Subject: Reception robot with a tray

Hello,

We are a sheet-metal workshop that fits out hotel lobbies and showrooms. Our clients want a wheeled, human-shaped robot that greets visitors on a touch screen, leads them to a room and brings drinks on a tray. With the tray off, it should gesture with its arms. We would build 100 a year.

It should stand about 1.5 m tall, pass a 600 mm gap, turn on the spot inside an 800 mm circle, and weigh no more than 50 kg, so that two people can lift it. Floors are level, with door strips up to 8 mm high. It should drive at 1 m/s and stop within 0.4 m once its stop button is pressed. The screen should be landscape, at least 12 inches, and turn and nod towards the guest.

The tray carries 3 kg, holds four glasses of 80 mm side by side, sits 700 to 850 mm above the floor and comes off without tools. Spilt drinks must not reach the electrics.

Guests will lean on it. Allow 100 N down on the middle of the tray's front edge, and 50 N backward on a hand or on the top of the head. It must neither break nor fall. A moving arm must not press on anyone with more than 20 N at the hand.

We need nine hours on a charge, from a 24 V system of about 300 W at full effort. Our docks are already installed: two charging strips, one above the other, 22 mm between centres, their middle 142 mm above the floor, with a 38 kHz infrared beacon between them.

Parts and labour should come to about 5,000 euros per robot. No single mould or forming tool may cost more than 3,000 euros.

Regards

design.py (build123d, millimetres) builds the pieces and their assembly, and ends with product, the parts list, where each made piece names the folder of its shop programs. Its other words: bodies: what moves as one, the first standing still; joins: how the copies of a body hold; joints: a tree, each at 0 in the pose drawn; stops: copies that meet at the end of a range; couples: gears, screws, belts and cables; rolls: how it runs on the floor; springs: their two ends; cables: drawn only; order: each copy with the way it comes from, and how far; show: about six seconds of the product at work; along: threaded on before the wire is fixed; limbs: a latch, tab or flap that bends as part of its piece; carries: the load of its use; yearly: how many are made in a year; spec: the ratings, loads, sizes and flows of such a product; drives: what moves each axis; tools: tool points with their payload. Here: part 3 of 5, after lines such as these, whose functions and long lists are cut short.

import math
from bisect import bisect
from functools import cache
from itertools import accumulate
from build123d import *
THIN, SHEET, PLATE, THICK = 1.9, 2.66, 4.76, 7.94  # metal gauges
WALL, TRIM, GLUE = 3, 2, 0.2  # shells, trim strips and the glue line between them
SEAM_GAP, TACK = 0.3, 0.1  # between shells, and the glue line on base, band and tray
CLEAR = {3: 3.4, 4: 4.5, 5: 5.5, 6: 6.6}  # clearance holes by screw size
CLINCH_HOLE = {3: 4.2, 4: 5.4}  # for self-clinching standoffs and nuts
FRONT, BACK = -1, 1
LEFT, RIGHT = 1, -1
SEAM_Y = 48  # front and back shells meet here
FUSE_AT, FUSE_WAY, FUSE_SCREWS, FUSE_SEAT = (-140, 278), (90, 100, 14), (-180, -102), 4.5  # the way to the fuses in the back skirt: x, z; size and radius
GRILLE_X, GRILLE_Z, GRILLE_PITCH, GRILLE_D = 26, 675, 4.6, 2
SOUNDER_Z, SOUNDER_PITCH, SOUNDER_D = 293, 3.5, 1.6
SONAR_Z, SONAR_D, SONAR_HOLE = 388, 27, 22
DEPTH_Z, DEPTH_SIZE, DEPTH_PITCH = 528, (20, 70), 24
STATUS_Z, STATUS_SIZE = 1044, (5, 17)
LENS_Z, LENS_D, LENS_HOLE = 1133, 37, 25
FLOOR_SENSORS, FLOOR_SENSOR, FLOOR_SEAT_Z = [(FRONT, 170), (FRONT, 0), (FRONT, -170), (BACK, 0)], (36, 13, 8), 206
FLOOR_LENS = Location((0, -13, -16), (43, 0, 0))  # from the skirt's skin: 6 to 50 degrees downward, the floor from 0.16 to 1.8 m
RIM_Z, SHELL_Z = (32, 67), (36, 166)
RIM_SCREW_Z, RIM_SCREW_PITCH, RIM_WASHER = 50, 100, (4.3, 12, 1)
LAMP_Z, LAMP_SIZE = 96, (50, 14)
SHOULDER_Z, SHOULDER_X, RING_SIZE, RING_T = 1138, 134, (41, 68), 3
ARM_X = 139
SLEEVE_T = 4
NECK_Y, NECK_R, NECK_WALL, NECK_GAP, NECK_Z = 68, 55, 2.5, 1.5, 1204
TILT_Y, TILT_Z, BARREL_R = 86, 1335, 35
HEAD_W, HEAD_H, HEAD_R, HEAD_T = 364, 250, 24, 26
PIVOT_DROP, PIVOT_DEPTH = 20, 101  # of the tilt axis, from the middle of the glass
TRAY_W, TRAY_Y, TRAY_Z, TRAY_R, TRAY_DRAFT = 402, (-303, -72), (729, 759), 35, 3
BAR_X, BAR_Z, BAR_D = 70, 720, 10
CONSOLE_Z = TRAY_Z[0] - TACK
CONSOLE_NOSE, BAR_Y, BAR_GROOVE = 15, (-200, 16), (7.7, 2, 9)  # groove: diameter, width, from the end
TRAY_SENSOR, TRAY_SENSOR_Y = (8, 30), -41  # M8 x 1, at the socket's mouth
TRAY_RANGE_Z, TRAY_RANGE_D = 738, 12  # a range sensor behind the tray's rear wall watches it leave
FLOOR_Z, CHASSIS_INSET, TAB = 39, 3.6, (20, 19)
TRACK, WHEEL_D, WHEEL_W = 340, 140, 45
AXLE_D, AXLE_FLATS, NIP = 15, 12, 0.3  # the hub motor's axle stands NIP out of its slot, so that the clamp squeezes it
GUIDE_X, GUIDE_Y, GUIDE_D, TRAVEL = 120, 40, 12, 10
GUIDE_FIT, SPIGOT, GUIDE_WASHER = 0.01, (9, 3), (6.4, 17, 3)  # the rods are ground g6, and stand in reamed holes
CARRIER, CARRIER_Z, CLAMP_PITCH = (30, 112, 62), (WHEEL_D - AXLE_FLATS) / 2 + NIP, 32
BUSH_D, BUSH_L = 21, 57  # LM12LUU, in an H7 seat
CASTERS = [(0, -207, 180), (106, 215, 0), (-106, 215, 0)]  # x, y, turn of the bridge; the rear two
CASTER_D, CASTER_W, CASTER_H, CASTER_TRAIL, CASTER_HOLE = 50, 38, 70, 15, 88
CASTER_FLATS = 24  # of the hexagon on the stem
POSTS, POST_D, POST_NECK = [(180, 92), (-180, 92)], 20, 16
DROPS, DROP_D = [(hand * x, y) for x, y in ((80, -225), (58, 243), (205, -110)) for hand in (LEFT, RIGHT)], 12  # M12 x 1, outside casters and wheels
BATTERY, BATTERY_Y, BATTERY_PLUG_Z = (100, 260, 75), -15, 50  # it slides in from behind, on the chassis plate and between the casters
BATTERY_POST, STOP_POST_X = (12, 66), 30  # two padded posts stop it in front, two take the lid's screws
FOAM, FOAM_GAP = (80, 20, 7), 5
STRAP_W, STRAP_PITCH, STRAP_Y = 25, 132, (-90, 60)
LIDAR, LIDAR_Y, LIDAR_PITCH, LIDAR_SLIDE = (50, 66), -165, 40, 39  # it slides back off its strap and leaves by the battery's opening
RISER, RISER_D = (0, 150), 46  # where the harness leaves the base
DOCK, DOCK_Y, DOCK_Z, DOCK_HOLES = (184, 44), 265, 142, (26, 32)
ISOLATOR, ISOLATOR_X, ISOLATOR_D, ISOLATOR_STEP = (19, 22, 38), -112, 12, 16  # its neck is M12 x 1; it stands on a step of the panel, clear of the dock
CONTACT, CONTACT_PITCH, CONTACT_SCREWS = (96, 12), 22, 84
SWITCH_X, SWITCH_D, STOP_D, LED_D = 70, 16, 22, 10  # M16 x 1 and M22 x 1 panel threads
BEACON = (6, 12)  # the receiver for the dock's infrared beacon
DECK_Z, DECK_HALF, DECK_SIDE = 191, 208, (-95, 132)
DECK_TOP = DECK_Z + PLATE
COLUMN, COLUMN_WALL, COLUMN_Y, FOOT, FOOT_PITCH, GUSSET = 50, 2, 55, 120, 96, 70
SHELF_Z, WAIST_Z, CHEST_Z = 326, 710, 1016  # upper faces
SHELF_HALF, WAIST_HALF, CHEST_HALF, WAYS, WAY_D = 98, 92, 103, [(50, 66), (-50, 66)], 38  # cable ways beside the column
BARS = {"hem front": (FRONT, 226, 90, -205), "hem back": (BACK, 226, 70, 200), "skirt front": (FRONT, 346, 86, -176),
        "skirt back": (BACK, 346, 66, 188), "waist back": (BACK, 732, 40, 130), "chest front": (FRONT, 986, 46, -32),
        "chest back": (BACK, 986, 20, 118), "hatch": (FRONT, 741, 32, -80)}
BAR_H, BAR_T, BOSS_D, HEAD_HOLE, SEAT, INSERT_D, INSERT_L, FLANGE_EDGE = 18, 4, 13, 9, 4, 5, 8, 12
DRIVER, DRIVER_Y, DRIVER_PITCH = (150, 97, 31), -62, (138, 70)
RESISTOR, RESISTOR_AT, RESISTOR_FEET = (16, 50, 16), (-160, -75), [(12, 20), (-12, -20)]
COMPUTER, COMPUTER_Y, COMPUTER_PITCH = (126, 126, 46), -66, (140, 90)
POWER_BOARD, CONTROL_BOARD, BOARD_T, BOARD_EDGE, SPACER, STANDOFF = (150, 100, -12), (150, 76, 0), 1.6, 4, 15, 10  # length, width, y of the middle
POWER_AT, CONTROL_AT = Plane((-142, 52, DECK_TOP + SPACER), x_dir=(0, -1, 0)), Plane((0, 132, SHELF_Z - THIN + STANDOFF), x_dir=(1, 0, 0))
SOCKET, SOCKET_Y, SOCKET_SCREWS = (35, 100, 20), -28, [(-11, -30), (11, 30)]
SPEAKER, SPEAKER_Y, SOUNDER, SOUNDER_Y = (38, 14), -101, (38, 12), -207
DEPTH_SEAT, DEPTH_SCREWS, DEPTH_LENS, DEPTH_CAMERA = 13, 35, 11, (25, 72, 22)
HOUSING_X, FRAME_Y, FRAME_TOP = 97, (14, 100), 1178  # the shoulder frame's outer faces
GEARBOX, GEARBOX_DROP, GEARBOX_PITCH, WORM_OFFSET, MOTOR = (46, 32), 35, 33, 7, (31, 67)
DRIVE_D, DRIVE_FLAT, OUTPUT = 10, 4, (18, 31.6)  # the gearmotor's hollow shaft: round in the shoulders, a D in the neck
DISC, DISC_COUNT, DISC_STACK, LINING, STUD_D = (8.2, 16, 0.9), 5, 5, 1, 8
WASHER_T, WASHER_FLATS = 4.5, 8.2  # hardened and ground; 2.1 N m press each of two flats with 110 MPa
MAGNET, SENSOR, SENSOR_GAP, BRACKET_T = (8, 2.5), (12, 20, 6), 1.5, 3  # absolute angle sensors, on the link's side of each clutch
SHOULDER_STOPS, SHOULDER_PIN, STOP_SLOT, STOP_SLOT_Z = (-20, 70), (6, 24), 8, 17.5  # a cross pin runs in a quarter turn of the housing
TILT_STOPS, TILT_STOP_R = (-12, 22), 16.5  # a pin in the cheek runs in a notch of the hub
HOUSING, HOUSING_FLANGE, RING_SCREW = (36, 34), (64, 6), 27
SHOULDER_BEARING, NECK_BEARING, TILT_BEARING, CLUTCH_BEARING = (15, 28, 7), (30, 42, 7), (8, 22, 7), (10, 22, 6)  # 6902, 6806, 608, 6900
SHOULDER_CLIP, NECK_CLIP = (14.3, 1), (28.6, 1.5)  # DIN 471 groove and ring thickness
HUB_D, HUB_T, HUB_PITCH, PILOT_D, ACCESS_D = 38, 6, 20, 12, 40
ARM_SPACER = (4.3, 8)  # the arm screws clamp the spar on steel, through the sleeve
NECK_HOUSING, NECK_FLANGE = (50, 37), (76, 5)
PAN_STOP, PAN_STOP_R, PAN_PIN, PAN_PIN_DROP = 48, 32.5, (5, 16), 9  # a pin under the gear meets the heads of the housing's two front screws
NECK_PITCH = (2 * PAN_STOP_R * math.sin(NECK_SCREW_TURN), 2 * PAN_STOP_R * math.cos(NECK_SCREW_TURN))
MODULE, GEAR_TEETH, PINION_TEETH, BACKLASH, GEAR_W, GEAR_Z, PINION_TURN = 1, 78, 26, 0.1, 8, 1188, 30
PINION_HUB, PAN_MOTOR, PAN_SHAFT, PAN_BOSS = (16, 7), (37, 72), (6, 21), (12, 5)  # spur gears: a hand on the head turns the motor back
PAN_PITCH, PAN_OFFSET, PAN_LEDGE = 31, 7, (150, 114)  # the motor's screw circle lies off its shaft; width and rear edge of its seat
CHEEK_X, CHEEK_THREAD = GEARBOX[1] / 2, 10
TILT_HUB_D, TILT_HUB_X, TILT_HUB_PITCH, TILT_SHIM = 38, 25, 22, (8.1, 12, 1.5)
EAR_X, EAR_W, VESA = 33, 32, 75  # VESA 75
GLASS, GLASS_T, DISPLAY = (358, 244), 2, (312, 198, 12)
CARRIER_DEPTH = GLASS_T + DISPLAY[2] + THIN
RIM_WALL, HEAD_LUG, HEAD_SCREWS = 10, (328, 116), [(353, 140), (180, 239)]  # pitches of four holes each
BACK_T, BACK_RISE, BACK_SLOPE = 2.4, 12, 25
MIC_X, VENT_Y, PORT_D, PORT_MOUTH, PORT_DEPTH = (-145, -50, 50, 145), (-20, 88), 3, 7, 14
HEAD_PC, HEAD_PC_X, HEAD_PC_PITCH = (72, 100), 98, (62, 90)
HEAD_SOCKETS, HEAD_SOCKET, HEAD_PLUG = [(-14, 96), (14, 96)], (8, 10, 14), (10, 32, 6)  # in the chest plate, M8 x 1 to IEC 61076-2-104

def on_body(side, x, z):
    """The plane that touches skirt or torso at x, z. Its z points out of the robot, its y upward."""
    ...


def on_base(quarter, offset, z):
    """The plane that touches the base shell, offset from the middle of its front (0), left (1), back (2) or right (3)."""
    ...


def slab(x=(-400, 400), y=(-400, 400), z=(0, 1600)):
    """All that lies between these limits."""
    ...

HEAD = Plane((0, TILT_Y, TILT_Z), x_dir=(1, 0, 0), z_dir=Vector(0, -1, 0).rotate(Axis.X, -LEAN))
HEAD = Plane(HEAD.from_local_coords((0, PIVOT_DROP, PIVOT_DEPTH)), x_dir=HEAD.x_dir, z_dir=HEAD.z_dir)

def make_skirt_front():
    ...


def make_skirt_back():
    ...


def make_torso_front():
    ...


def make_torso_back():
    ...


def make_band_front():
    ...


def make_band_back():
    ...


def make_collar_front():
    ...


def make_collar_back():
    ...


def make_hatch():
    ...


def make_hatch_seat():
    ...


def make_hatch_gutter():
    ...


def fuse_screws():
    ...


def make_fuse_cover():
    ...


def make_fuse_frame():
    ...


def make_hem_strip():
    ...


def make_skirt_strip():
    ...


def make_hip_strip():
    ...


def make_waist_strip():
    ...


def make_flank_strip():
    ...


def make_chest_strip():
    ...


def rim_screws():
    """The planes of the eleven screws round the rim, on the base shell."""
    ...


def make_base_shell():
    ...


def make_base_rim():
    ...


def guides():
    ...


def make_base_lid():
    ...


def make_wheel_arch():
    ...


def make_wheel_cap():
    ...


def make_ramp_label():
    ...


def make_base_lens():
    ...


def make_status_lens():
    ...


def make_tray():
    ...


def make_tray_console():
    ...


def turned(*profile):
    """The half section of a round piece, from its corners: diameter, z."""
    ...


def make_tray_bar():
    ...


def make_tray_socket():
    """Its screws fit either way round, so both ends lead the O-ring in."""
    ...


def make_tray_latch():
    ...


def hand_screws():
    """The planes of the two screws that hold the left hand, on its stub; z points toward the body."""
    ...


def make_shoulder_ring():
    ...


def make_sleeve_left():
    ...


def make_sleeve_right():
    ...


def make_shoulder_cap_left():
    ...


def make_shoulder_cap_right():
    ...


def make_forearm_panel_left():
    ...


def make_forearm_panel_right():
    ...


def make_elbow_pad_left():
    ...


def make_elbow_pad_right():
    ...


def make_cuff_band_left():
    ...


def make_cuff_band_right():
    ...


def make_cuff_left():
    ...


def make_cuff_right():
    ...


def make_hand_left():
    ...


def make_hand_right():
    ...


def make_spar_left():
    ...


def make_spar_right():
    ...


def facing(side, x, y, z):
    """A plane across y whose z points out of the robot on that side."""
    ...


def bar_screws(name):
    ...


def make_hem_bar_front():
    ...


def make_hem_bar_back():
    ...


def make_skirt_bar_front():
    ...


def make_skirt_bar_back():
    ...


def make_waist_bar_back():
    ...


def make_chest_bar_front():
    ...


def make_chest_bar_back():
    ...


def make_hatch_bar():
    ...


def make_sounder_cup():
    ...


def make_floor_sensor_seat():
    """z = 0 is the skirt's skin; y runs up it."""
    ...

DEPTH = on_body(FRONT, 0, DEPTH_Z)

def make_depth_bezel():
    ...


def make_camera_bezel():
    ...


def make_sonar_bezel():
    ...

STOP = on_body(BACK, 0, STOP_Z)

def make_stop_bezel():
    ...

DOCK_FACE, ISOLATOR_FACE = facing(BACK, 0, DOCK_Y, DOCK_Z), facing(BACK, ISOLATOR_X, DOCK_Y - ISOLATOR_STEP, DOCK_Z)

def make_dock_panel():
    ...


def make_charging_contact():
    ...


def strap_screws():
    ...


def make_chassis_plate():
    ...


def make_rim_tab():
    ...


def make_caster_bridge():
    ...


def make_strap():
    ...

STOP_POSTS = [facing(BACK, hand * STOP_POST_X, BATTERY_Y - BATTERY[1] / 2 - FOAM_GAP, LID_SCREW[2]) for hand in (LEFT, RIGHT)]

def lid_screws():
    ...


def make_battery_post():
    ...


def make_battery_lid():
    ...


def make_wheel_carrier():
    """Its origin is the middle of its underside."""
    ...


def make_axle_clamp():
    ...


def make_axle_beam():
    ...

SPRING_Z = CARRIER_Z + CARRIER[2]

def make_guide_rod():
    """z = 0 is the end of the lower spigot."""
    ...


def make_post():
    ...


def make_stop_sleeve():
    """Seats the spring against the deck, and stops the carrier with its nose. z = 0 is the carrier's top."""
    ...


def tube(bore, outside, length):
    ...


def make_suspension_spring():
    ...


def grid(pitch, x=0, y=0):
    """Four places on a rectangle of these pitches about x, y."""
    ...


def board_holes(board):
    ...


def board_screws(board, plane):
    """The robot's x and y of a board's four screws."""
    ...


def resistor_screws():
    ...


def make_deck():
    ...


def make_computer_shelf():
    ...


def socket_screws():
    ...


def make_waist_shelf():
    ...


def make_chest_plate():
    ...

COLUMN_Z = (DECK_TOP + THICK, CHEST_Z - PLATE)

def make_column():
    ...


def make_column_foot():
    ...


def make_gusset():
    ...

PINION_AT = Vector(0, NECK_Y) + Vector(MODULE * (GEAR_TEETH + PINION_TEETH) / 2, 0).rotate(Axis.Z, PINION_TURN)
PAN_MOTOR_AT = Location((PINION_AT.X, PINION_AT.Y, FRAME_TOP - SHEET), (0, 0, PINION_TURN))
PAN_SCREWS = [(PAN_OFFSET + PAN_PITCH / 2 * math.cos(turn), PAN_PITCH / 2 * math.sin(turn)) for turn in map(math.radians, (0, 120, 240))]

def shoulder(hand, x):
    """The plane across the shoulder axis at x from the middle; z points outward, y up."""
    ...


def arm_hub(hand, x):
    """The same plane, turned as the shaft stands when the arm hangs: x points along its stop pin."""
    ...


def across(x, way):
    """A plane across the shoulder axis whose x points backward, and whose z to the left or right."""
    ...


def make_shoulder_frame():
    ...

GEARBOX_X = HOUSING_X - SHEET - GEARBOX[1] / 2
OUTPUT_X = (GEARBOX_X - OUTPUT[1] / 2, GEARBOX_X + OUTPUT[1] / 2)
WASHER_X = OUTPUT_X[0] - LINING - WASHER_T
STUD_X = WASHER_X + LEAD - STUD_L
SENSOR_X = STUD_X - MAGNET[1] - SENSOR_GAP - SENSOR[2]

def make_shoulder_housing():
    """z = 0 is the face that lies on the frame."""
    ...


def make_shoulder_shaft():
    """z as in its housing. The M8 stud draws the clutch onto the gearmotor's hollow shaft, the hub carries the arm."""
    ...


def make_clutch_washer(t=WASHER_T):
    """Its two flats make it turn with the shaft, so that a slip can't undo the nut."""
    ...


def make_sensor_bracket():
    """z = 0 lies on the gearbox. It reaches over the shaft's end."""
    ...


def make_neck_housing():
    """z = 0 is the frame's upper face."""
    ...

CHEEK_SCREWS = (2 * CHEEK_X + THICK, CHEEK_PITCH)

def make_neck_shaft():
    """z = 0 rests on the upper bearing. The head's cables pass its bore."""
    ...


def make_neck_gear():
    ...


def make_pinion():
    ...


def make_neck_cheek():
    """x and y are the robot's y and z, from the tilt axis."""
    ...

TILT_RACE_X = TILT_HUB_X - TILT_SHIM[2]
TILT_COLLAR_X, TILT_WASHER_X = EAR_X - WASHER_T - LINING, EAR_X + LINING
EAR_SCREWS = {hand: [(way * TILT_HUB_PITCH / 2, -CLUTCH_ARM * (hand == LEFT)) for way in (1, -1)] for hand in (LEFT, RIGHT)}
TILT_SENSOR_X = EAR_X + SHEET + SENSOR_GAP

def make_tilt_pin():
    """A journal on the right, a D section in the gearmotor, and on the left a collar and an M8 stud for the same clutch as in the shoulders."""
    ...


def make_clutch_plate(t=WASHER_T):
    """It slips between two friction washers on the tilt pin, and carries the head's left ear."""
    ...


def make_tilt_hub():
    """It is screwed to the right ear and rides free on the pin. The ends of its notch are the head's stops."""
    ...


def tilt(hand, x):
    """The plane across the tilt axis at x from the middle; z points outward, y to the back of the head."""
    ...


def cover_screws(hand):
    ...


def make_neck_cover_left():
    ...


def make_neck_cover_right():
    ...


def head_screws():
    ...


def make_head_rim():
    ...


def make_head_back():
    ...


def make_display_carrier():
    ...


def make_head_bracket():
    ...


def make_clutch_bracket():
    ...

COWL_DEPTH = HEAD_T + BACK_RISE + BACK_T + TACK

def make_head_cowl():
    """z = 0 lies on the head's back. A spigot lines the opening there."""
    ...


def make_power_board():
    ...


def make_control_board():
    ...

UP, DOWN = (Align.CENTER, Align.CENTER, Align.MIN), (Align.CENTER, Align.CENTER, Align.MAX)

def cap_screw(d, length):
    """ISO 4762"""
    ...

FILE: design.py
@cache
def button_screw(d, length):
    """ISO 7380"""
    head, high, key = {3: (5.7, 1.65, 2), 4: (7.6, 2.2, 2.5)}[d]
    with BuildPart() as part:
        revolve(turned((0, -length), (0.77 * d, -length), (d, 0.12 * d - length), (d, 0), (head, 0), (head, 0.15 * high), (0.9 * head, 0.4 * high), (0.45 * head, high), (0, high)), Axis.Z)
        with BuildSketch(Plane.XY.offset(high)):
            RegularPolygon(key / 2, 6, major_radius=False)
        extrude(amount=-0.6 * high, mode=Mode.SUBTRACT)
    return part.part


@cache
def tapping_screw():
    """2.9 x 9.5, pan head"""
    with BuildPart() as part:
        revolve(turned((0, -9.5), (0.6, -9.5), (2.9, -7.2), (2.9, 0), (5.5, 0), (5.5, 1.4), (3.6, 2.4), (0, 2.4)), Axis.Z)
    return part.part


def set_screw(d, length):
    """ISO 4026"""
    with BuildPart() as part:
        revolve(turned((0, -length), (0.77 * d, -length), (d, 0.12 * d - length), (d, 0), (0, 0)), Axis.Z)
        with BuildSketch():
            RegularPolygon(d / 4, 6, major_radius=False)
        extrude(amount=-d / 2, mode=Mode.SUBTRACT)
    return part.part


def nut(d, flats, high):
    with BuildPart() as part:
        with BuildSketch():
            RegularPolygon(flats / 2, 6, major_radius=False)
            Circle(d / 2, mode=Mode.SUBTRACT)
        extrude(amount=high)
    return part.part


def make_insert():
    with BuildPart() as part:
        Cylinder(INSERT_D / 2, INSERT_L, align=DOWN)
        Hole(4 / 2)
    return part.part


def make_clinch_nut():
    with BuildPart() as part:
        revolve(turned((4, -0.9), (CLINCH_HOLE[4], -0.9), (CLINCH_HOLE[4], 0), (7.9, 0), (7.9, 2), (4, 2)), Axis.Z)
    return part.part


def dowel(d, length):
    """ISO 2338, ISO 8734"""
    with BuildPart() as part:
        Cylinder(d / 2, length, align=UP)
        chamfer(part.edges().filter_by(GeomType.CIRCLE), 0.5)
    return part.part


def make_clutch_nut():
    """ISO 7040"""
    with BuildPart() as part:
        add(nut(STUD_D, 13, 6.8))
        add(tube(STUD_D, 12, 9.2))
    return part.part


def make_clutch_spring():
    """The discs stand in series, rim on rim and bore on bore; they are drawn as one"""
    bore, outside, t = DISC
    step = DISC_STACK / DISC_COUNT
    with BuildPart() as part:
        for k in range(DISC_COUNT):
            rim, eye = (k * step + (step - t) * ((k + i) % 2) for i in (0, 1))
            low = [(bore, eye), (bore + 1.6, eye), (outside - 1.6, rim), (outside, rim)]
            revolve(turned(*low, *[(d, z + t) for d, z in low[::-1]]), Axis.Z)
    return part.part

def make_head_socket():
    """Its stub is screwed into the plate, and the plug's ring onto its nose."""
    d, nose, stub = HEAD_SOCKET
    with BuildPart() as part:
        add(panel_part(d, [(d, nose), (0, nose)], stub))
        add(nut(d, 11, 3))
    return part.part


def make_head_plug():
    """z = 0 meets the socket's nose."""
    (d, length, ring), thread = HEAD_PLUG, HEAD_SOCKET[0]
    with BuildPart() as part:
        revolve(turned((0, 0), (thread, 0), (thread, -ring), (d, -ring), (d, length / 2), (6, length - ring), (0, length - ring)), Axis.Z)
    return part.part


def block(size, align):
    with BuildPart() as part:
        Box(*size, align=align)
    return part.part


def make_brake_resistor():
    with BuildPart() as part:
        Box(*RESISTOR, align=UP)
        with Locations(RESISTOR_FEET):
            Box(8, 10, 2, align=UP)
            Hole(CLEAR[3] / 2)
    return part.part


def grommet(hole, t):
    """For a plate of thickness t under z = 0."""
    with BuildPart() as part:
        revolve(turned((hole - 4, -t - 2), (hole + 3, -t - 2), (hole + 3, -t), (hole, -t), (hole, 0), (hole + 3, 0), (hole + 3, 2), (hole - 4, 2)), Axis.Z)
    return part.part


def make_spacer():
    with BuildPart() as part:
        with BuildSketch():
            RegularPolygon(5.5 / 2, 6, major_radius=False)
        extrude(amount=SPACER)
        Cylinder(3 / 2, 4, align=DOWN)
        with Locations((0, 0, SPACER)):
            Hole(3 / 2, 6)
    return part.part


def race(bore, outside, width):
    with BuildPart() as part:
        add(tube(bore, outside, width))
        chamfer(part.edges().filter_by(GeomType.CIRCLE), 0.3)
    return part.part


def rings(bearing):
    """The inner and the outer ring of a ball bearing."""
    bore, outside, width = bearing
    return race(bore, bore + 4.2, width), race(bore + 4.7, outside, width)


def circlip(groove, thickness):
    with BuildPart() as part:
        with BuildSketch():
            with Locations((0, -0.5)):
                Circle(groove / 2 + 2)
            Circle(groove / 2, mode=Mode.SUBTRACT)
            Rectangle(groove / 5, groove, align=(Align.CENTER, Align.MIN), mode=Mode.SUBTRACT)
        extrude(amount=thickness)
    return part.part


def make_o_ring():
    with BuildPart() as part:
        Torus((BAR_GROOVE[0] + 1.5) / 2, 1.5 / 2)
    return part.part


AXLE_END = GUIDE_X - CARRIER[0] / 2 - 4


def make_hub_axle():
    """Axle and stator. z runs outward from the robot's middle, y is up."""
    seat = GUIDE_X + CARRIER[0] / 2
    with BuildPart() as part:
        revolve(turned((0, AXLE_END), (AXLE_D, AXLE_END), (AXLE_D, seat), (22, seat), (22, TRACK / 2 - 13), (96, TRACK / 2 - 13), (96, TRACK / 2 + 13),
                       (22, TRACK / 2 + 13), (22, TRACK / 2 + 19), (0, TRACK / 2 + 19)), Axis.Z)
        for way in (1, -1):
            add(slab(y=(way * AXLE_FLATS / 2, way * 20), z=(0, seat)), mode=Mode.SUBTRACT)
    return part.part


def make_hub_wheel():
    inner, outer = (TRACK - WHEEL_W) / 2, (TRACK + WHEEL_W) / 2
    with BuildPart() as part:
        revolve(turned((22.1, inner + 2), (104, inner + 2), (112, inner), (WHEEL_D, inner), (WHEEL_D, outer), (112, outer), (104, outer - 1), (0, outer - 1),
                       (0, TRACK / 2 + 19.05), (22.1, TRACK / 2 + 19.05), (22.1, TRACK / 2 + 14), (97, TRACK / 2 + 14), (97, TRACK / 2 - 14), (22.1, TRACK / 2 - 14)), Axis.Z)
        fillet(part.edges().filter_by(GeomType.CIRCLE).group_by(SortBy.RADIUS)[-1], 8)
    return part.part


def make_caster_stem():
    with BuildPart() as part:
        revolve(turned((0, 42), (12, 42), (12, 45), (8, 45), (8, CASTER_H - 6), (10, CASTER_H - 6), (10, CASTER_H + 15), (0, CASTER_H + 15)), Axis.Z)
        with BuildSketch(Plane.XY.offset(CASTER_H)):
            RegularPolygon(CASTER_FLATS / 2, 6, major_radius=False)
        extrude(amount=-6)
    return part.part


def make_caster_fork():
    with BuildPart() as part:
        with BuildSketch(Plane.YZ):
            with Locations((CASTER_TRAIL, CASTER_D / 2)):
                Circle(20)
            with Locations((4, 30)):
                Rectangle(26, 25, align=(Align.CENTER, Align.MIN))
            with Locations((CASTER_TRAIL, CASTER_D / 2)):
                Circle(8.1 / 2, mode=Mode.SUBTRACT)
        extrude(amount=9, both=True)
        with Locations((0, 0, 52)):
            Cylinder(13, CASTER_H - 58, align=UP)
        revolve(turned((0, 41.9), (12.1, 41.9), (12.1, 45.05), (8.1, 45.05), (8.1, CASTER_H), (0, CASTER_H)), Axis.Z, mode=Mode.SUBTRACT)
    return part.part


def make_caster_wheel():
    with BuildPart() as part:
        with Locations(Plane((0, CASTER_TRAIL, CASTER_D / 2), z_dir=(1, 0, 0))):
            Cylinder(CASTER_D / 2, CASTER_W)
            fillet(part.edges().filter_by(GeomType.CIRCLE), 3)
            Cylinder(CASTER_D, 18.4, mode=Mode.SUBTRACT)
            Cylinder(8 / 2, 20)
    return part.part


def make_battery():
    with BuildPart() as part:
        Box(*BATTERY, align=UP)
        fillet(part.edges(), 5)
        with Locations((0, BATTERY[1] / 2, BATTERY_PLUG_Z)):
            Box(17, 8, 9)  # XT60 socket
        with BuildSketch(Plane((0, BATTERY[1] / 2, 12))):  # the loop that draws it out
            RectangleRounded(44, 70, 15)
            RectangleRounded(40, 66, 13, mode=Mode.SUBTRACT)
        extrude(amount=15)
    return part.part


def make_battery_isolator():
    """z = 0 lies behind the panel."""
    with BuildPart() as part:
        Box(*ISOLATOR, align=DOWN)
        revolve(turned((0, 0), (ISOLATOR_D, 0), (ISOLATOR_D, 10), (7, 10), (7, 12), (10, 12), (10, 17), (0, 17)), Axis.Z)
    return part.part


def make_lidar():
    side, high = LIDAR
    with BuildPart() as part:
        Box(side, side, 38, align=UP)
        fillet(part.edges().filter_by(Axis.Z), 4)
        Cylinder(side / 2 - 2, high, align=UP)
        with Locations(Plane.XY.reverse()), GridLocations(LIDAR_PITCH, 0, 2, 1):
            Hole(3 / 2, 7)
    return part.part


def make_wheel_driver():
    with BuildPart() as part:
        Box(*DRIVER[:2], 3, align=UP)
        Box(DRIVER[0] - 26, *DRIVER[1:], align=UP)
        with GridLocations(*DRIVER_PITCH, 2, 2):
            Hole(CLEAR[4] / 2)
        with Locations((0, 30, DRIVER[2])), GridLocations(30, 0, 4, 1):
            Box(24, 12, 16)  # plugs: left motor, supply, CAN, right motor
    return part.part


def make_computer():
    with BuildPart() as part:
        Box(COMPUTER_PITCH[0] + 12, COMPUTER[1], 2, align=UP)
        Box(*COMPUTER, align=UP)
        with GridLocations(*COMPUTER_PITCH, 2, 2):
            Hole(CLEAR[4] / 2)
        with Locations((0, -12, COMPUTER[2])), GridLocations(10, 0, 12, 1):
            Box(6, COMPUTER[1] - 24, 20, mode=Mode.SUBTRACT)  # fins
        with Locations((0, COMPUTER[1] / 2 - 12, COMPUTER[2])), GridLocations(16, 0, 7, 1):
            Box(13, 8, 6)  # sockets
    return part.part


def make_head_computer():
    with BuildPart() as part:
        with GridLocations(*HEAD_PC_PITCH, 2, 2):
            Cylinder(3, 4, align=UP)
        with Locations((0, 0, 4)):
            Box(*HEAD_PC, BOARD_T, align=UP)
            Box(40, 40, 12, align=UP)  # heat sink
            with GridLocations(0, HEAD_PC[1] - 12, 1, 2):
                Box(50, 12, 11, align=UP)  # sockets
        with GridLocations(*HEAD_PC_PITCH, 2, 2):
            Hole(CLEAR[3] / 2)
    return part.part


def make_display():
    with BuildPart() as part:
        with BuildSketch():
            RectangleRounded(*GLASS, HEAD_R - 3)
        extrude(amount=-GLASS_T)
        with Locations((0, 0, -GLASS_T)):
            Box(*DISPLAY, align=DOWN)
        with Locations((0, 0, -GLASS_T - DISPLAY[2])):
            with Locations(grid((VESA, VESA), 0, -PIVOT_DROP)):
                Cylinder(4 / 2, 7, align=UP, mode=Mode.SUBTRACT)
            with Locations(grid(HEAD_PC_PITCH, HEAD_PC_X)):
                Cylinder(3 / 2, 7, align=UP, mode=Mode.SUBTRACT)
            with Locations((0, 82)):
                Box(30, 10, 14, align=DOWN)  # socket
    return part.part


def make_microphones():
    with BuildPart() as part:
        Box(2 * MIC_X[-1] + 16, 10, 4, align=UP)
    return part.part


def make_gearmotor():
    """The worm gearbox about its output, z, with motor and encoder hanging below."""
    side, thick = GEARBOX
    with BuildPart() as part:
        with BuildSketch():
            with Locations((0, side / 2)):
                RectangleRounded(side, side / 2 + GEARBOX_DROP, 6.5, align=(Align.CENTER, Align.MAX))
            Circle(18.1 / 2, mode=Mode.SUBTRACT)
            with GridLocations(GEARBOX_PITCH, GEARBOX_PITCH, 2, 2):
                Circle(4 / 2, mode=Mode.SUBTRACT)
        extrude(amount=thick / 2, both=True)
        Cylinder(28.1 / 2, 10.1, mode=Mode.SUBTRACT)
        with Locations(Plane((WORM_OFFSET, 2 - GEARBOX_DROP, 0), z_dir=(0, -1, 0))):
            Cylinder(MOTOR[0] / 2, MOTOR[1] + 2, align=UP)
    return part.part


def gearmotor_output(flat):
    with BuildPart() as part:
        Cylinder(OUTPUT[0] / 2, OUTPUT[1])
        Cylinder(28 / 2, 10)
        with BuildSketch():
            Circle(DRIVE_D / 2)
            if flat:
                with Locations((0, DRIVE_FLAT + 0.06)):
                    Rectangle(DRIVE_D, 2, align=(Align.CENTER, Align.MIN), mode=Mode.SUBTRACT)
        extrude(amount=GEARBOX[1], both=True, mode=Mode.SUBTRACT)
    return part.part


def make_pan_motor():
    bore = PAN_SHAFT[0] + 0.05
    with BuildPart() as part:
        with Locations((PAN_OFFSET, 0)):
            Cylinder(PAN_MOTOR[0] / 2, PAN_MOTOR[1], align=DOWN)
        Cylinder(PAN_BOSS[0] / 2, PAN_BOSS[1], align=UP)
        revolve(turned((0, -10.05), (bore + 2, -10.05), (bore + 2, -8), (bore, -8), (bore, PAN_BOSS[1]), (0, PAN_BOSS[1])), Axis.Z, mode=Mode.SUBTRACT)
        with Locations(PAN_SCREWS):
            Hole(3 / 2, 5)
    return part.part


def make_pan_motor_shaft():
    d, length = PAN_SHAFT
    with BuildPart() as part:
        revolve(turned((0, -10), (d + 2, -10), (d + 2, -8.05), (d - 0.02, -8.05), (d - 0.02, length), (0, length)), Axis.Z)
        add(slab(x=(d / 2 - 0.5, d), z=(PAN_BOSS[1] + 1, length)), mode=Mode.SUBTRACT)
    return part.part


def make_face_camera():
    with BuildPart() as part:
        revolve(turned((0, -12), (13.9, -12), (13.9, 4.5), (9, 5.5), (0, 6)), Axis.Z)
        with Locations((0, 0, -8)):
            Box(28, 28, 8, align=DOWN)
    return part.part


def make_depth_camera():
    with BuildPart() as part:
        Box(*DEPTH_CAMERA, align=DOWN)
        Box(DEPTH_SCREWS + 8, 12, 3, align=DOWN)
        with GridLocations(DEPTH_SCREWS, 0, 2, 1):
            Hole(CLEAR[3] / 2)
        with GridLocations(0, DEPTH_PITCH, 1, 3):
            Cylinder(DEPTH_LENS / 2, DEPTH_SEAT, align=UP)
    return part.part


def make_sonar():
    with BuildPart() as part:
        revolve(turned((0, -20), (20, -20), (20, -8), (15.9, -8), (15.9, 3), (0, 3.5)), Axis.Z)
    return part.part


def loudspeaker(d, depth):
    with BuildPart() as part:
        revolve(turned((0, -3), (d - 5, 0), (d, 0), (d, -4), (22, -7), (22, -depth), (0, -depth)), Axis.Z)
    return part.part


def panel_part(thread, head, behind):
    """A switch or socket for a round panel hole: head is its outline above the panel."""
    with BuildPart() as part:
        revolve(turned((0, -behind), (thread - 2, -behind), (thread - 2, -12), (thread, -12), (thread, 0), *head), Axis.Z)
    return part.part


# ---------------------------------------------------------------- places
def at(places, z, down=False):
    """Upright (or upside down) at these x, y and that height."""
    return [Location((x, y, z), (180 * down, 0, 0)) for x, y in places]


def on(plane, places=((0, 0),), z=0):
    return [plane.location * Location((x, y, z)) for x, y in places]


def mirrored(plane):
    (x, y, z), (i, j, k) = plane.origin, plane.z_dir
    return Plane((-x, y, z), z_dir=(-i, j, k))


def axle(hand):
    return Plane((0, 0, WHEEL_D / 2), x_dir=(0, hand, 0), z_dir=(hand, 0, 0))


def behind(depth):
    """The plane at that depth behind the glass; z points backward, y up."""
    return Plane(HEAD.from_local_coords((0, 0, -depth)), x_dir=-HEAD.x_dir, z_dir=-HEAD.z_dir)


HANDS = (LEFT, RIGHT)
FRONT_BARS, BACK_BARS = ("hem front", "skirt front", "chest front"), ("hem back", "skirt back", "waist back", "chest back", "hatch")
GAUGE = {"hem": PLATE, "skirt": THIN, "chest": PLATE}
LENS, SONAR, LAMP = on_body(FRONT, 0, LENS_Z).offset(0.1), on_body(FRONT, 0, SONAR_Z).offset(0.1), on_base(0, 0, LAMP_Z)
STATUS = facing(FRONT, 0, on_body(FRONT, 0, STATUS_Z).origin.Y + 4.8, STATUS_Z)
STRAP_TOP = FLOOR_Z + BATTERY[2] + FOAM_GAP + THIN
TILT_BOX = Plane((0, TILT_Y, TILT_Z), x_dir=(0, 1, 0), z_dir=(1, 0, 0))
PINION = Location((PINION_AT.X, PINION_AT.Y, GEAR_Z), (0, 0, PINION_TURN))
WRISTS = hand_screws() + [mirrored(plane) for plane in hand_screws()]
FLOOR_SEATS = [on_body(side, x, FLOOR_SEAT_Z) for side, x in FLOOR_SENSORS]
TRAY_EYE = Plane((BAR_X - BAR_D / 2 - 1, SOCKET_Y + TRAY_SENSOR_Y, BAR_Z), x_dir=(0, 1, 0), z_dir=(-1, 0, 0))
TRAY_RANGE = facing(FRONT, 0, BARS["hatch"][3] - TACK - FLOOR_SENSOR[2], TRAY_RANGE_Z)
ROUND_SOCKET = [(19, 0), (19, 2), (16, 2), (16, 6), (13, 6), (13, -4), (0, -4)]
SQUARE = {name: grid((pitch, pitch)) for name, pitch in (("gearbox", GEARBOX_PITCH), ("hub", HUB_PITCH), ("vesa", VESA))}

if __name__ == "__main__":
    here = Location()
    tab, bridge, strap, carrier, clamp, guide, post = make_rim_tab(), make_caster_bridge(), make_strap(), make_wheel_carrier(), make_axle_clamp(), make_guide_rod(), make_post()
    spring, stop_sleeve, bush, buffer = make_suspension_spring(), make_stop_sleeve(), tube(GUIDE_D, BUSH_D, BUSH_L), tube(GUIDE_D + 0.2, 22, CARRIER_Z - TRAVEL - FLOOR_Z)
    hub_axle, hub_wheel, stem, fork, caster_wheel = make_hub_axle(), make_hub_wheel(), make_caster_stem(), make_caster_fork(), make_caster_wheel()
    wheel_arch, wheel_cap, contact, lamp, drop = make_wheel_arch(), make_wheel_cap(), make_charging_contact(), tube(0, LED_D - GLUE, 14), tube(0, DROP_D, 42)
    spacer, insert, socket, speaker = make_spacer(), make_insert(), make_tray_socket(), loudspeaker(*SPEAKER)
    gearmotor, output, housing, shaft, ring = make_gearmotor(), gearmotor_output(False), make_shoulder_housing(), make_shoulder_shaft(), make_shoulder_ring()
    shoulder_rings, neck_rings, tilt_rings, shoulder_clip = rings(SHOULDER_BEARING), rings(NECK_BEARING), rings(TILT_BEARING), circlip(*SHOULDER_CLIP)
    cheek, console, tray_bar, o_ring = make_neck_cheek(), make_tray_console(), make_tray_bar(), make_o_ring()
    foam, post_pad, clinch_nut, standoff = block(FOAM, DOWN), block((BATTERY_POST[0], *FOAM[1:]), UP), make_clinch_nut(), tube(3, CLINCH_HOLE[3], STANDOFF)
    battery_post, head_sockets, head_plugs = make_battery_post(), at(HEAD_SOCKETS, CHEST_Z), at(HEAD_SOCKETS, CHEST_Z + HEAD_SOCKET[1])
    thin_grommet, plate_grommet = grommet(WAY_D, THIN), grommet(WAY_D, PLATE)
    caster_nut, drop_nut, panel_nut, guide_washer, rim_washer = nut(10, 17, 8), nut(DROP_D, 18, 6), nut(SWITCH_D, 19, 3), tube(*GUIDE_WASHER), tube(*RIM_WASHER)
    friction_washer, clutch_washer, clutch_spring, clutch_nut = tube(DRIVE_D + 0.1, OUTPUT[0] - 0.5, LINING), make_clutch_washer(), make_clutch_spring(), make_clutch_nut()
    magnet, angle_sensor, sensor_bracket, arm_spacer = tube(0, *MAGNET), block(SENSOR, UP), make_sensor_bracket(), tube(*ARM_SPACER, SLEEVE_T)
    floor_seat, floor_sensor, clutch_rings = make_floor_sensor_seat(), block(FLOOR_SENSOR, DOWN), rings(CLUTCH_BEARING)
    hem_strip, skirt_strip, hip_strip = make_hem_strip(), make_skirt_strip(), make_hip_strip()
    waist_strip, flank_strip, chest_strip = make_waist_strip(), make_flank_strip(), make_chest_strip()
    seams = [Location((0, SEAM_Y, 0), (0, 0, turn)) for turn in (0, 180)]
    casters, wheels = [c[:2] for c in CASTERS], [(hand * GUIDE_X, 0) for hand in HANDS]
    shoulder_seats = [shoulder(hand, HOUSING_X + z).location for hand in HANDS for z in (1, HOUSING[1] - SHOULDER_BEARING[2])]
    neck_seats = [Location((0, NECK_Y, FRAME_TOP - z)) for z in (NECK_BEARING[2], NECK_HOUSING[1])]
    tilt_seat, clutch_seat = tilt(RIGHT, TILT_RACE_X - TILT_BEARING[2]).location, tilt(LEFT, TILT_RACE_X - CLUTCH_BEARING[2]).location
    tray_bars = [facing(FRONT, hand * BAR_X, BAR_Y[1], BAR_Z) for hand in HANDS]
    clutches = [across(WASHER_X, RIGHT), across(-WASHER_X, LEFT), tilt(LEFT, TILT_WASHER_X + WASHER_T)]
    assembly = Compound(children=[
        Location((0, 0, FLOOR_Z)) * make_chassis_plate(),  # Chassis plate-1
        *[plane.offset(-WALL - GLUE).location * tab for plane in rim_screws()],  # Rim tab
        *[Location((x, y, FLOOR_Z), (0, 0, turn)) * bridge for x, y, turn in CASTERS],  # Caster bridge
        *[place * stem for place in at(casters, 0)],  # Caster stem
        *[place * fork for place in at(casters, 0)],  # Caster fork
        *[place * caster_wheel for place in at(casters, 0)],  # Caster wheel
        *[place * caster_nut for place in at(casters, CASTER_H + PLATE)],  # Caster nut
        *[place * drop for place in at(DROPS, FLOOR_Z - 11)],  # Drop sensor
        *[place * drop_nut for place in at(DROPS, FLOOR_Z - PLATE, down=True)],  # Drop sensor nut
        *[place * guide for place in at(guides(), FLOOR_Z - SPIGOT[1])],  # Guide rod
        *[place * post for place in at(POSTS, FLOOR_Z)],  # Post
        *[place * guide_washer for place in at(guides(), FLOOR_Z - PLATE, down=True) + at(guides(), DECK_TOP)],  # Guide washer
        *[place * cap_screw(6, 16) for place in at(guides(), FLOOR_Z - PLATE - GUIDE_WASHER[2], down=True) + at(POSTS, FLOOR_Z - PLATE, down=True)
          + at(guides(), DECK_TOP + GUIDE_WASHER[2]) + at(POSTS, DECK_TOP)],  # Post screw
        *[place * buffer for place in at(guides(), FLOOR_Z)],  # Buffer
        *[place * carrier for place in at(wheels, CARRIER_Z)],  # Wheel carrier
        *[place * bush for place in at(guides(), CARRIER_Z)],  # Linear bearing
        *[axle(hand).location * hub_axle for hand in HANDS],  # Hub motor axle
        *[axle(hand).location * hub_wheel for hand in HANDS],  # Hub motor wheel
        *[place * clamp for place in at(wheels, CARRIER_Z - NIP - PLATE)],  # Axle clamp
        *[place * cap_screw(5, 16) for place in at(grid((2 * GUIDE_X, CLAMP_PITCH)), CARRIER_Z - NIP - PLATE, down=True)],  # Clamp screw
        Location((0, 0, SPRING_Z)) * make_axle_beam(),  # Axle beam-1
        *[place * cap_screw(6, 20) for place in at(grid((2 * GUIDE_X, CLAMP_PITCH)), SPRING_Z + THICK)],  # Beam screw
        *[place * spring for place in at(guides(), SPRING_Z)],  # Suspension spring
        *[place * stop_sleeve for place in at(guides(), SPRING_Z)],  # Stop sleeve
        *[plane.location * battery_post for plane in lid_screws() + STOP_POSTS],  # Battery post
        Location((0, BATTERY_Y, FLOOR_Z)) * make_battery(),  # Battery-1
        here * make_battery_lid(),  # Battery lid-1
        *[plane.location * Location((0, -FOAM[1])) * post_pad for plane in STOP_POSTS],  # Battery pad
        *[plane.offset(SEAT).location * cap_screw(4, 10) for plane in lid_screws()],  # Battery lid screw
        *[Location((0, y, STRAP_TOP - THIN)) * foam for y in STRAP_Y],  # Battery foam
        *[Location((0, y, FLOOR_Z)) * strap for y in (*STRAP_Y, LIDAR_Y)],  # Strap
        *[place * button_screw(4, 6) for place in at(strap_screws(), FLOOR_Z + THIN)],  # Strap screw
        Location((0, LIDAR_Y, STRAP_TOP)) * make_lidar(),  # Lidar-1
        *[place * button_screw(3, 6) for place in at([(hand * LIDAR_PITCH / 2, LIDAR_Y) for hand in HANDS], STRAP_TOP - THIN, down=True)],  # Lidar screw
        here * make_base_shell(),  # Base shell-1
        here * make_base_rim(),  # Base rim-1
        *[plane.offset(TACK + WALL).location * rim_washer for plane in rim_screws()],  # Rim washer
        *[plane.offset(TACK + WALL + RIM_WASHER[2]).location * button_screw(4, 12) for plane in rim_screws()],  # Rim screw
        *[Rotation(0, 0, turn) * wheel_arch for turn in (0, 180)],  # Wheel arch
        *[Rotation(0, 0, turn) * wheel_cap for turn in (0, 180)],  # Wheel cap
        LAMP.offset(0.1).location * make_base_lens(),  # Base lens-1
        here * make_ramp_label(),  # Ramp label-1
        *[plane.offset(-14).location * lamp for plane in (LAMP, STATUS)],  # Lamp
        here * make_dock_panel(),  # Dock panel-1
        *[place * contact for place in on(DOCK_FACE, [(0, CONTACT_PITCH / 2), (0, -CONTACT_PITCH / 2)])],  # Charging contact
        *[place * tapping_screw() for place in on(DOCK_FACE, grid((CONTACT_SCREWS, CONTACT_PITCH)), SHEET)],  # Contact screw
        facing(BACK, SWITCH_X, DOCK_Y, DOCK_Z).location * panel_part(SWITCH_D, [(19, 0), (18, 2), (13, 2), (13, 3.5), (0, 3.5)], 30),  # Main switch-1
        facing(BACK, -SWITCH_X, DOCK_Y, DOCK_Z).location * panel_part(SWITCH_D, ROUND_SOCKET, 18),  # Charging socket-1
        *[facing(FRONT, hand * SWITCH_X, DOCK_Y - WALL, DOCK_Z).location * panel_nut for hand in HANDS],  # Panel nut
        ISOLATOR_FACE.offset(-WALL).location * make_battery_isolator(),  # Battery isolator-1
        ISOLATOR_FACE.location * nut(ISOLATOR_D, 14, 3),  # Isolator nut-1
        DOCK_FACE.offset(-BEACON[1]).location * tube(0, *BEACON),  # Beacon receiver-1
        Location((0, 0, SHELL_Z[1])) * make_base_lid(),  # Base lid-1
        Location((0, 0, DECK_TOP)) * make_deck(),  # Deck-1
        Location((0, DRIVER_Y, DECK_TOP)) * make_wheel_driver(),  # Wheel driver-1
        *[place * cap_screw(4, 8) for place in at(grid(DRIVER_PITCH, 0, DRIVER_Y), DECK_TOP + 3)],  # Driver screw
        Location((*RESISTOR_AT, DECK_TOP)) * make_brake_resistor(),  # Brake resistor-1
        *[place * cap_screw(3, 8) for place in at(resistor_screws(), DECK_TOP + 2)],  # Resistor screw
        Location((*RISER, DECK_TOP)) * grommet(RISER_D, PLATE),  # Deck grommet-1
        *[place * spacer for place in at(board_screws(POWER_BOARD, POWER_AT), DECK_TOP)],  # Spacer
        POWER_AT.location * make_power_board(),  # Power board-1
        CONTROL_AT.location * make_control_board(),  # Control board-1
        *[place * button_screw(3, 6) for place in on(POWER_AT, board_holes(POWER_BOARD), BOARD_T) + on(CONTROL_AT, board_holes(CONTROL_BOARD), BOARD_T)],  # Board screw
        Location((0, COLUMN_Y, DECK_TOP)) * make_column_foot(),  # Column foot-1
        *[place * cap_screw(5, 12) for place in at(grid((FOOT_PITCH, FOOT_PITCH), 0, COLUMN_Y), DECK_Z, down=True)],  # Foot screw
        Location((0, COLUMN_Y, COLUMN_Z[0])) * make_column(),  # Column-1
        Location((0, 0, SHELF_Z)) * make_computer_shelf(),  # Computer shelf-1
        *[place * standoff for place in at(board_screws(CONTROL_BOARD, CONTROL_AT), SHELF_Z - THIN)],  # Standoff
        *[place * clinch_nut for place in at(grid(COMPUTER_PITCH, 0, COMPUTER_Y), SHELF_Z - THIN, down=True)
          + [plane.reverse().offset(THIN).location for plane in bar_screws("skirt back")]],  # Clinch nut
        *[place * thin_grommet for place in at(WAYS, SHELF_Z)],  # Shelf grommet
        *[place * plate_grommet for place in at(WAYS, WAIST_Z) + at(WAYS, CHEST_Z)],  # Plate grommet
        Location((0, 0, WAIST_Z)) * make_waist_shelf(),  # Waist shelf-1
        Plane((-SHEET / 2, COLUMN_Y - COLUMN / 2, WAIST_Z - PLATE), x_dir=(0, -1, 0), z_dir=(1, 0, 0)).location * make_gusset(),  # Gusset-1
        Location((0, 0, CHEST_Z)) * make_chest_plate(),  # Chest plate-1
        here * make_shoulder_frame(),  # Shoulder frame-1
        Location((0, COMPUTER_Y, SHELF_Z)) * make_computer(),  # Navigation computer-1
        *[place * button_screw(4, 6) for place in at(grid(COMPUTER_PITCH, 0, COMPUTER_Y), SHELF_Z + 2)],  # Computer screw
        *[Location((hand * BAR_X, SOCKET_Y, BAR_Z)) * socket for hand in HANDS],  # Tray socket
        *[place * cap_screw(4, 25) for place in at(socket_screws(), WAIST_Z + SOCKET[2])],  # Socket screw
        TRAY_EYE.location * tube(0, *TRAY_SENSOR),  # Tray sensor-1
        TRAY_EYE.offset((SOCKET[0] - BAR_D) / 2 - 1).location * nut(TRAY_SENSOR[0], 13, 4),  # Tray sensor nut-1
        TRAY_RANGE.location * floor_sensor,  # Tray range sensor-1
        *[plane.location * gearmotor for plane in (shoulder(LEFT, GEARBOX_X), shoulder(RIGHT, GEARBOX_X), TILT_BOX)],  # Worm gearmotor
        *[shoulder(hand, GEARBOX_X).location * output for hand in HANDS],  # Worm wheel shaft
        tilt(LEFT, 0).location * gearmotor_output(True),  # Tilt wheel shaft-1
        *[shoulder(hand, HOUSING_X).location * housing for hand in HANDS],  # Shoulder housing
        *[place * shoulder_rings[0] for place in shoulder_seats],  # Shoulder bearing inner
        *[place * shoulder_rings[1] for place in shoulder_seats],  # Shoulder bearing outer
        *[arm_hub(hand, HOUSING_X).location * shaft for hand in HANDS],  # Shoulder shaft
        *[shoulder(hand, HOUSING_X + 1 - SHOULDER_CLIP[1]).location * shoulder_clip for hand in HANDS],  # Shoulder circlip
        *[place * cap_screw(4, 16) for hand in HANDS for place in on(shoulder(hand, HOUSING_X + HOUSING_FLANGE[1]), SQUARE["gearbox"])],  # Shoulder screw
        *[arm_hub(hand, HOUSING_X + STOP_SLOT_Z).location * Location((HOUSING[0] / 2, 0, 0), (0, -90, 0)) * dowel(*SHOULDER_PIN) for hand in HANDS],  # Shoulder stop pin

        *[plane.location * friction_washer for plane in [shoulder(hand, x) for hand in HANDS for x in (OUTPUT_X[1], OUTPUT_X[0] - LINING)]
          + [tilt(LEFT, TILT_COLLAR_X), tilt(LEFT, EAR_X)]],  # Friction washer
        *[plane.location * clutch_washer for plane in (arm_hub(LEFT, WASHER_X), arm_hub(RIGHT, WASHER_X), tilt(LEFT, TILT_WASHER_X))],  # Clutch washer
        *[plane.location * clutch_spring for plane in clutches],  # Clutch spring
        *[plane.offset(DISC_STACK).location * clutch_nut for plane in clutches],  # Clutch nut
        *[plane.location * magnet for plane in (across(STUD_X, RIGHT), across(-STUD_X, LEFT), tilt(RIGHT, EAR_X + SHEET - MAGNET[1]))],  # Sensor magnet
        *[plane.location * angle_sensor for plane in (across(SENSOR_X, LEFT), across(-SENSOR_X, RIGHT), tilt(RIGHT, TILT_SENSOR_X))],  # Angle sensor
        *[across(hand * (GEARBOX_X - CHEEK_X), -hand).location * sensor_bracket for hand in HANDS],  # Sensor bracket
        *[place * button_screw(4, 10) for hand in HANDS for place in on(across(hand * (GEARBOX_X - CHEEK_X), -hand), SQUARE["gearbox"][:2], BRACKET_T)],  # Sensor screw
        Location((0, NECK_Y, FRAME_TOP)) * make_neck_housing(),  # Neck housing-1
        *[place * neck_rings[0] for place in neck_seats],  # Neck bearing inner
        *[place * neck_rings[1] for place in neck_seats],  # Neck bearing outer
        *[place * cap_screw(4, 8) for place in at(grid(NECK_PITCH, 0, NECK_Y), FRAME_TOP)],  # Neck housing screw
        PAN_MOTOR_AT * make_pan_motor(),  # Pan motor-1
        PAN_MOTOR_AT * make_pan_motor_shaft(),  # Pan motor shaft-1
        *[place * button_screw(3, 6) for place in on(Plane(PAN_MOTOR_AT), PAN_SCREWS, SHEET)],  # Pan motor screw
        PINION * make_pinion(),  # Pinion-1
        PINION * Location((PAN_SHAFT[0] / 2 + 4.5, 0, -PINION_HUB[1] / 2), (0, 90, 0)) * set_screw(4, 5),  # Pinion set screw-1
        Location((0, NECK_Y, FRAME_TOP)) * make_neck_shaft(),  # Neck shaft-1
        Location((0, NECK_Y, FRAME_TOP - NECK_HOUSING[1] - NECK_CLIP[1])) * circlip(*NECK_CLIP),  # Neck circlip-1
        Location((0, NECK_Y, GEAR_Z)) * make_neck_gear(),  # Neck gear-1
        Location((0, NECK_Y - PAN_STOP_R, GEAR_Z - PAN_PIN_DROP)) * dowel(*PAN_PIN),  # Pan stop pin-1
        *[place * button_screw(4, 20) for place in at(grid(CHEEK_SCREWS, 0, NECK_Y), GEAR_Z, down=True)],  # Gear screw
        *[TILT_BOX.offset(x).location * cheek for x in (CHEEK_X, -CHEEK_X - THICK)],  # Neck cheek
        *[place * button_screw(4, 20) for plane in (TILT_BOX, TILT_BOX.reverse()) for place in on(plane, SQUARE["gearbox"], CHEEK_X + THICK)],  # Cheek screw
        tilt_seat * tilt_rings[0],  # Tilt bearing inner-1
        tilt_seat * tilt_rings[1],  # Tilt bearing outer-1
        clutch_seat * clutch_rings[0],  # Clutch bearing inner-1
        clutch_seat * clutch_rings[1],  # Clutch bearing outer-1
        TILT_BOX.location * Location((TILT_STOP_R, 0, -CHEEK_X - GLUE - PAN_PIN[1])) * dowel(*PAN_PIN),  # Tilt stop pin-1
        tilt(LEFT, 0).location * make_tilt_pin(),  # Tilt pin-1
        tilt(RIGHT, TILT_RACE_X).location * tube(*TILT_SHIM),  # Tilt shim-1
        tilt(RIGHT, EAR_X - THICK).location * make_tilt_hub(),  # Tilt hub-1
        tilt(LEFT, EAR_X - WASHER_T).location * make_clutch_plate(),  # Clutch plate-1
        here * make_neck_cover_left(),  # Neck cover left-1
        here * make_neck_cover_right(),  # Neck cover right-1
        *[plane.offset(3).location * cap_screw(3, 10) for hand in HANDS for plane in cover_screws(hand)],  # Neck cover screw
        HEAD.location * make_head_rim(),  # Head rim-1
        HEAD.offset(-CARRIER_DEPTH).location * make_display_carrier(),  # Display carrier-1
        *[place * tapping_screw() for place in on(HEAD, grid(HEAD_LUG), THIN - CARRIER_DEPTH)],  # Carrier screw
        HEAD.location * make_display(),  # Display-1
        HEAD.location * Location((0, RIM_WALL - HEAD_H / 2, -PORT_DEPTH), (-90, 0, 0)) * make_microphones(),  # Microphone array-1
        behind(CARRIER_DEPTH).location * Location((-HEAD_PC_X, 0)) * make_head_computer(),  # Head computer-1
        *[place * button_screw(3, 12) for place in on(behind(CARRIER_DEPTH + 4 + BOARD_T), grid(HEAD_PC_PITCH, -HEAD_PC_X))],  # Head computer screw
        behind(CARRIER_DEPTH).location * Location((0, -PIVOT_DROP)) * make_head_bracket(),  # Head bracket-1
        behind(CARRIER_DEPTH).location * Location((0, -PIVOT_DROP, 0), (0, 0, 180)) * make_clutch_bracket(),  # Clutch bracket-1
        *[place * button_screw(4, 10) for place in on(behind(CARRIER_DEPTH + SHEET), grid((VESA, VESA), 0, -PIVOT_DROP))],  # Bracket screw
        behind(HEAD_T).location * make_head_back(),  # Head back-1
        *[place * tapping_screw() for place in on(behind(HEAD_T + BACK_T), head_screws())],  # Head back screw
        behind(COWL_DEPTH).location * Location((0, -PIVOT_DROP)) * make_head_cowl(),  # Head cowl-1
        head_sockets[0] * make_head_socket(),  # Head power socket-1
        head_sockets[1] * make_head_socket(),  # Head data socket-1
        head_plugs[0] * make_head_plug(),  # Head power plug-1
        head_plugs[1] * make_head_plug(),  # Head data plug-1
        *[place * button_screw(4, 10) for place in on(tilt(RIGHT, EAR_X + SHEET), EAR_SCREWS[RIGHT])],  # Ear screw
        *[place * button_screw(4, 8) for place in on(tilt(LEFT, EAR_X + SHEET), EAR_SCREWS[LEFT])],  # Clutch plate screw
        here * make_skirt_front(),  # Skirt front-1
        here * make_skirt_back(),  # Skirt back-1
        here * make_torso_front(),  # Torso front-1
        here * make_torso_back(),  # Torso back-1
        here * make_band_front(),  # Band front-1
        here * make_band_back(),  # Band back-1
        here * make_collar_front(),  # Collar front-1
        here * make_collar_back(),  # Collar back-1
        here * make_hatch(),  # Hatch-1
        here * make_hem_bar_front(),  # Hem bar front-1
        here * make_hem_bar_back(),  # Hem bar back-1
        here * make_skirt_bar_front(),  # Skirt bar front-1
        here * make_skirt_bar_back(),  # Skirt bar back-1
        here * make_waist_bar_back(),  # Waist bar back-1
        here * make_chest_bar_front(),  # Chest bar front-1
        here * make_chest_bar_back(),  # Chest bar back-1
        here * make_hatch_bar(),  # Hatch bar-1
        here * make_hatch_seat(),  # Hatch seat-1
        here * make_hatch_gutter(),  # Hatch gutter-1
        here * make_fuse_frame(),  # Fuse frame-1
        here * make_fuse_cover(),  # Fuse cover-1
        *[plane.location * button_screw(4, 12) for plane in fuse_screws()],  # Fuse cover screw
        *[place * hem_strip for place in seams],  # Hem strip
        *[place * skirt_strip for place in seams],  # Skirt strip
        *[place * hip_strip for place in seams],  # Hip strip
        *[place * waist_strip for place in seams],  # Waist strip
        *[place * flank_strip for place in seams],  # Flank strip
        *[place * chest_strip for place in seams],  # Chest strip
        *[plane.location * floor_seat for plane in FLOOR_SEATS],  # Floor sensor seat
        *[plane.location * FLOOR_LENS * floor_sensor for plane in FLOOR_SEATS],  # Floor sensor
        *[plane.reverse().location * insert for name in FRONT_BARS for plane in bar_screws(name)]
        + [plane.location * insert for plane in WRISTS] + [plane.offset(-FUSE_SEAT).location * insert for plane in fuse_screws()],  # Insert
        *[plane.reverse().offset(GAUGE[name.split()[0]]).location * cap_screw(4, 10) for name in FRONT_BARS for plane in bar_screws(name)],  # Front shell screw
        *[plane.offset(SEAT).location * cap_screw(4, 10) for name in BACK_BARS for plane in bar_screws(name)],  # Cover screw
        here * make_sounder_cup(),  # Sounder cup-1
        facing(FRONT, 0, SOUNDER_Y, SOUNDER_Z).location * loudspeaker(*SOUNDER),  # Sounder-1
        *[facing(FRONT, hand * GRILLE_X, SPEAKER_Y, GRILLE_Z).location * speaker for hand in HANDS],  # Speaker
        SONAR.location * make_sonar_bezel(),  # Sonar bezel-1
        SONAR.location * make_sonar(),  # Ultrasonic sensor-1
        here * make_depth_bezel(),  # Depth bezel-1
        DEPTH.offset(-DEPTH_SEAT).location * make_depth_camera(),  # Depth camera-1
        *[place * tapping_screw() for place in on(DEPTH.reverse(), [(DEPTH_SCREWS / 2, 0), (-DEPTH_SCREWS / 2, 0)], DEPTH_SEAT + 3)],  # Depth camera screw
        STATUS.location * make_status_lens(),  # Status lens-1
        LENS.location * make_camera_bezel(),  # Camera bezel-1
        LENS.location * make_face_camera(),  # Face camera-1
        here * make_stop_bezel(),  # Stop bezel-1
        STOP.offset(2.5).location * panel_part(STOP_D, [(29, 0), (29, 10), (20, 10), (20, 15), (40, 15), (40, 21), (30, 26), (0, 28)], 34),  # Stop button-1
        STOP.offset(-3.5).reverse().location * nut(STOP_D, 26, 4),  # Stop button nut-1
        *[across(hand * (SHOULDER_X + GLUE), hand).location * ring for hand in HANDS],  # Shoulder ring
        *[place * cap_screw(3, 8) for hand in HANDS for place in on(shoulder(hand, HOUSING_X + HOUSING_FLANGE[1] + 3), [(0, RING_SCREW), (0, -RING_SCREW)])],  # Ring screw
        here * make_sleeve_left(),  # Sleeve left-1
        here * make_sleeve_right(),  # Sleeve right-1
        here * make_shoulder_cap_left(),  # Shoulder cap left-1
        here * make_shoulder_cap_right(),  # Shoulder cap right-1
        here * make_forearm_panel_left(),  # Forearm panel left-1
        here * make_forearm_panel_right(),  # Forearm panel right-1
        here * make_elbow_pad_left(),  # Elbow pad left-1
        here * make_elbow_pad_right(),  # Elbow pad right-1
        here * make_cuff_band_left(),  # Cuff band left-1
        here * make_cuff_band_right(),  # Cuff band right-1
        here * make_cuff_left(),  # Cuff left-1
        here * make_cuff_right(),  # Cuff right-1
        here * make_hand_left(),  # Hand left-1
        here * make_hand_right(),  # Hand right-1
        here * make_spar_left(),  # Spar left-1
        here * make_spar_right(),  # Spar right-1
        *[plane.offset(PLATE).location * cap_screw(4, 12) for plane in WRISTS],  # Hand screw
        *[place * arm_spacer for hand in HANDS for place in on(arm_hub(hand, ARM_X), SQUARE["hub"])],  # Arm spacer
        *[place * cap_screw(4, 14) for hand in HANDS for place in on(arm_hub(hand, ARM_X + SLEEVE_T + PLATE), SQUARE["hub"])],  # Arm screw
        Location((0, 0, TRAY_Z[1])) * make_tray(),  # Tray-1
        *[Location((hand * BAR_X, 0, CONSOLE_Z)) * console for hand in HANDS],  # Tray console
        *[plane.location * tray_bar for plane in tray_bars],  # Tray bar
        *[plane.offset(BAR_GROOVE[2]).location * o_ring for plane in tray_bars],  # Tray O-ring
        here * make_tray_latch(),  # Tray latch-1
    ])


# ---------------------------------------------------------------- the product
def copies(name, last=1, first=1):
    return [f"{name}-{k}" for k in range(first, last + 1)]


def one(*names):
    return [f"{name}-1" for name in names]


def made(material, finish, *names):
    return {name: {"folder": name.lower().replace(" ", "_"), "material": material, "finish": finish} for name in names}


def bought(what, *names, **more):
    return {name: {"bought": what, **more} for name in names}


def threads(d, pitch, places, start, end, male=False):
    return [{"male": male, "d": d, "pitch": pitch, "from": [x, y, start], "to": [x, y, end]} for x, y in places]


def put(names, way, travel=40, **more):
    return {"put": one(names) if isinstance(names, str) else names, "from": list(way), "travel": travel, **more}


def lead_in(names, *moves):
    return {"put": one(names) if isinstance(names, str) else names, "path": [list(move) for move in moves]}


def group(name, first, *steps):
    return {"group": name, "steps": [{"put": one(first) if isinstance(first, str) else first}, *steps]}


def pair(name, k):
    return [f"{name} inner-{k}", f"{name} outer-{k}"]


WHITE, GREY, BLUE, BLACK = "white paint", "dark grey paint", "#0a86b0 paint", "black plastic"
SIDES = ((1, LEFT, "left"), (2, RIGHT, "right"))
ARM = ("Sleeve", "Shoulder cap", "Forearm panel", "Elbow pad", "Cuff band", "Cuff", "Hand", "Spar")
SHAFT = ("Shoulder shaft", "Shoulder circlip", "Shoulder stop pin", "Worm wheel shaft", "Clutch washer", "Clutch spring", "Clutch nut", "Sensor magnet")
ABOVE, BELOW, AHEAD, ASTERN, MIDDLE = (0, 0, 1), (0, 0, -1), (0, -1, 0), (0, 1, 0), [(0, 0)]
FACE, NAPE = tuple(HEAD.z_dir), tuple(-HEAD.z_dir)
SOCKET_THREADS = threads(HEAD_SOCKET[0], 1, MIDDLE, 0, -12, True) + threads(HEAD_SOCKET[0], 1, MIDDLE, 3, HEAD_SOCKET[1], True)
PLUG_THREADS = threads(HEAD_SOCKET[0], 1, MIDDLE, 0, -HEAD_PLUG[2])
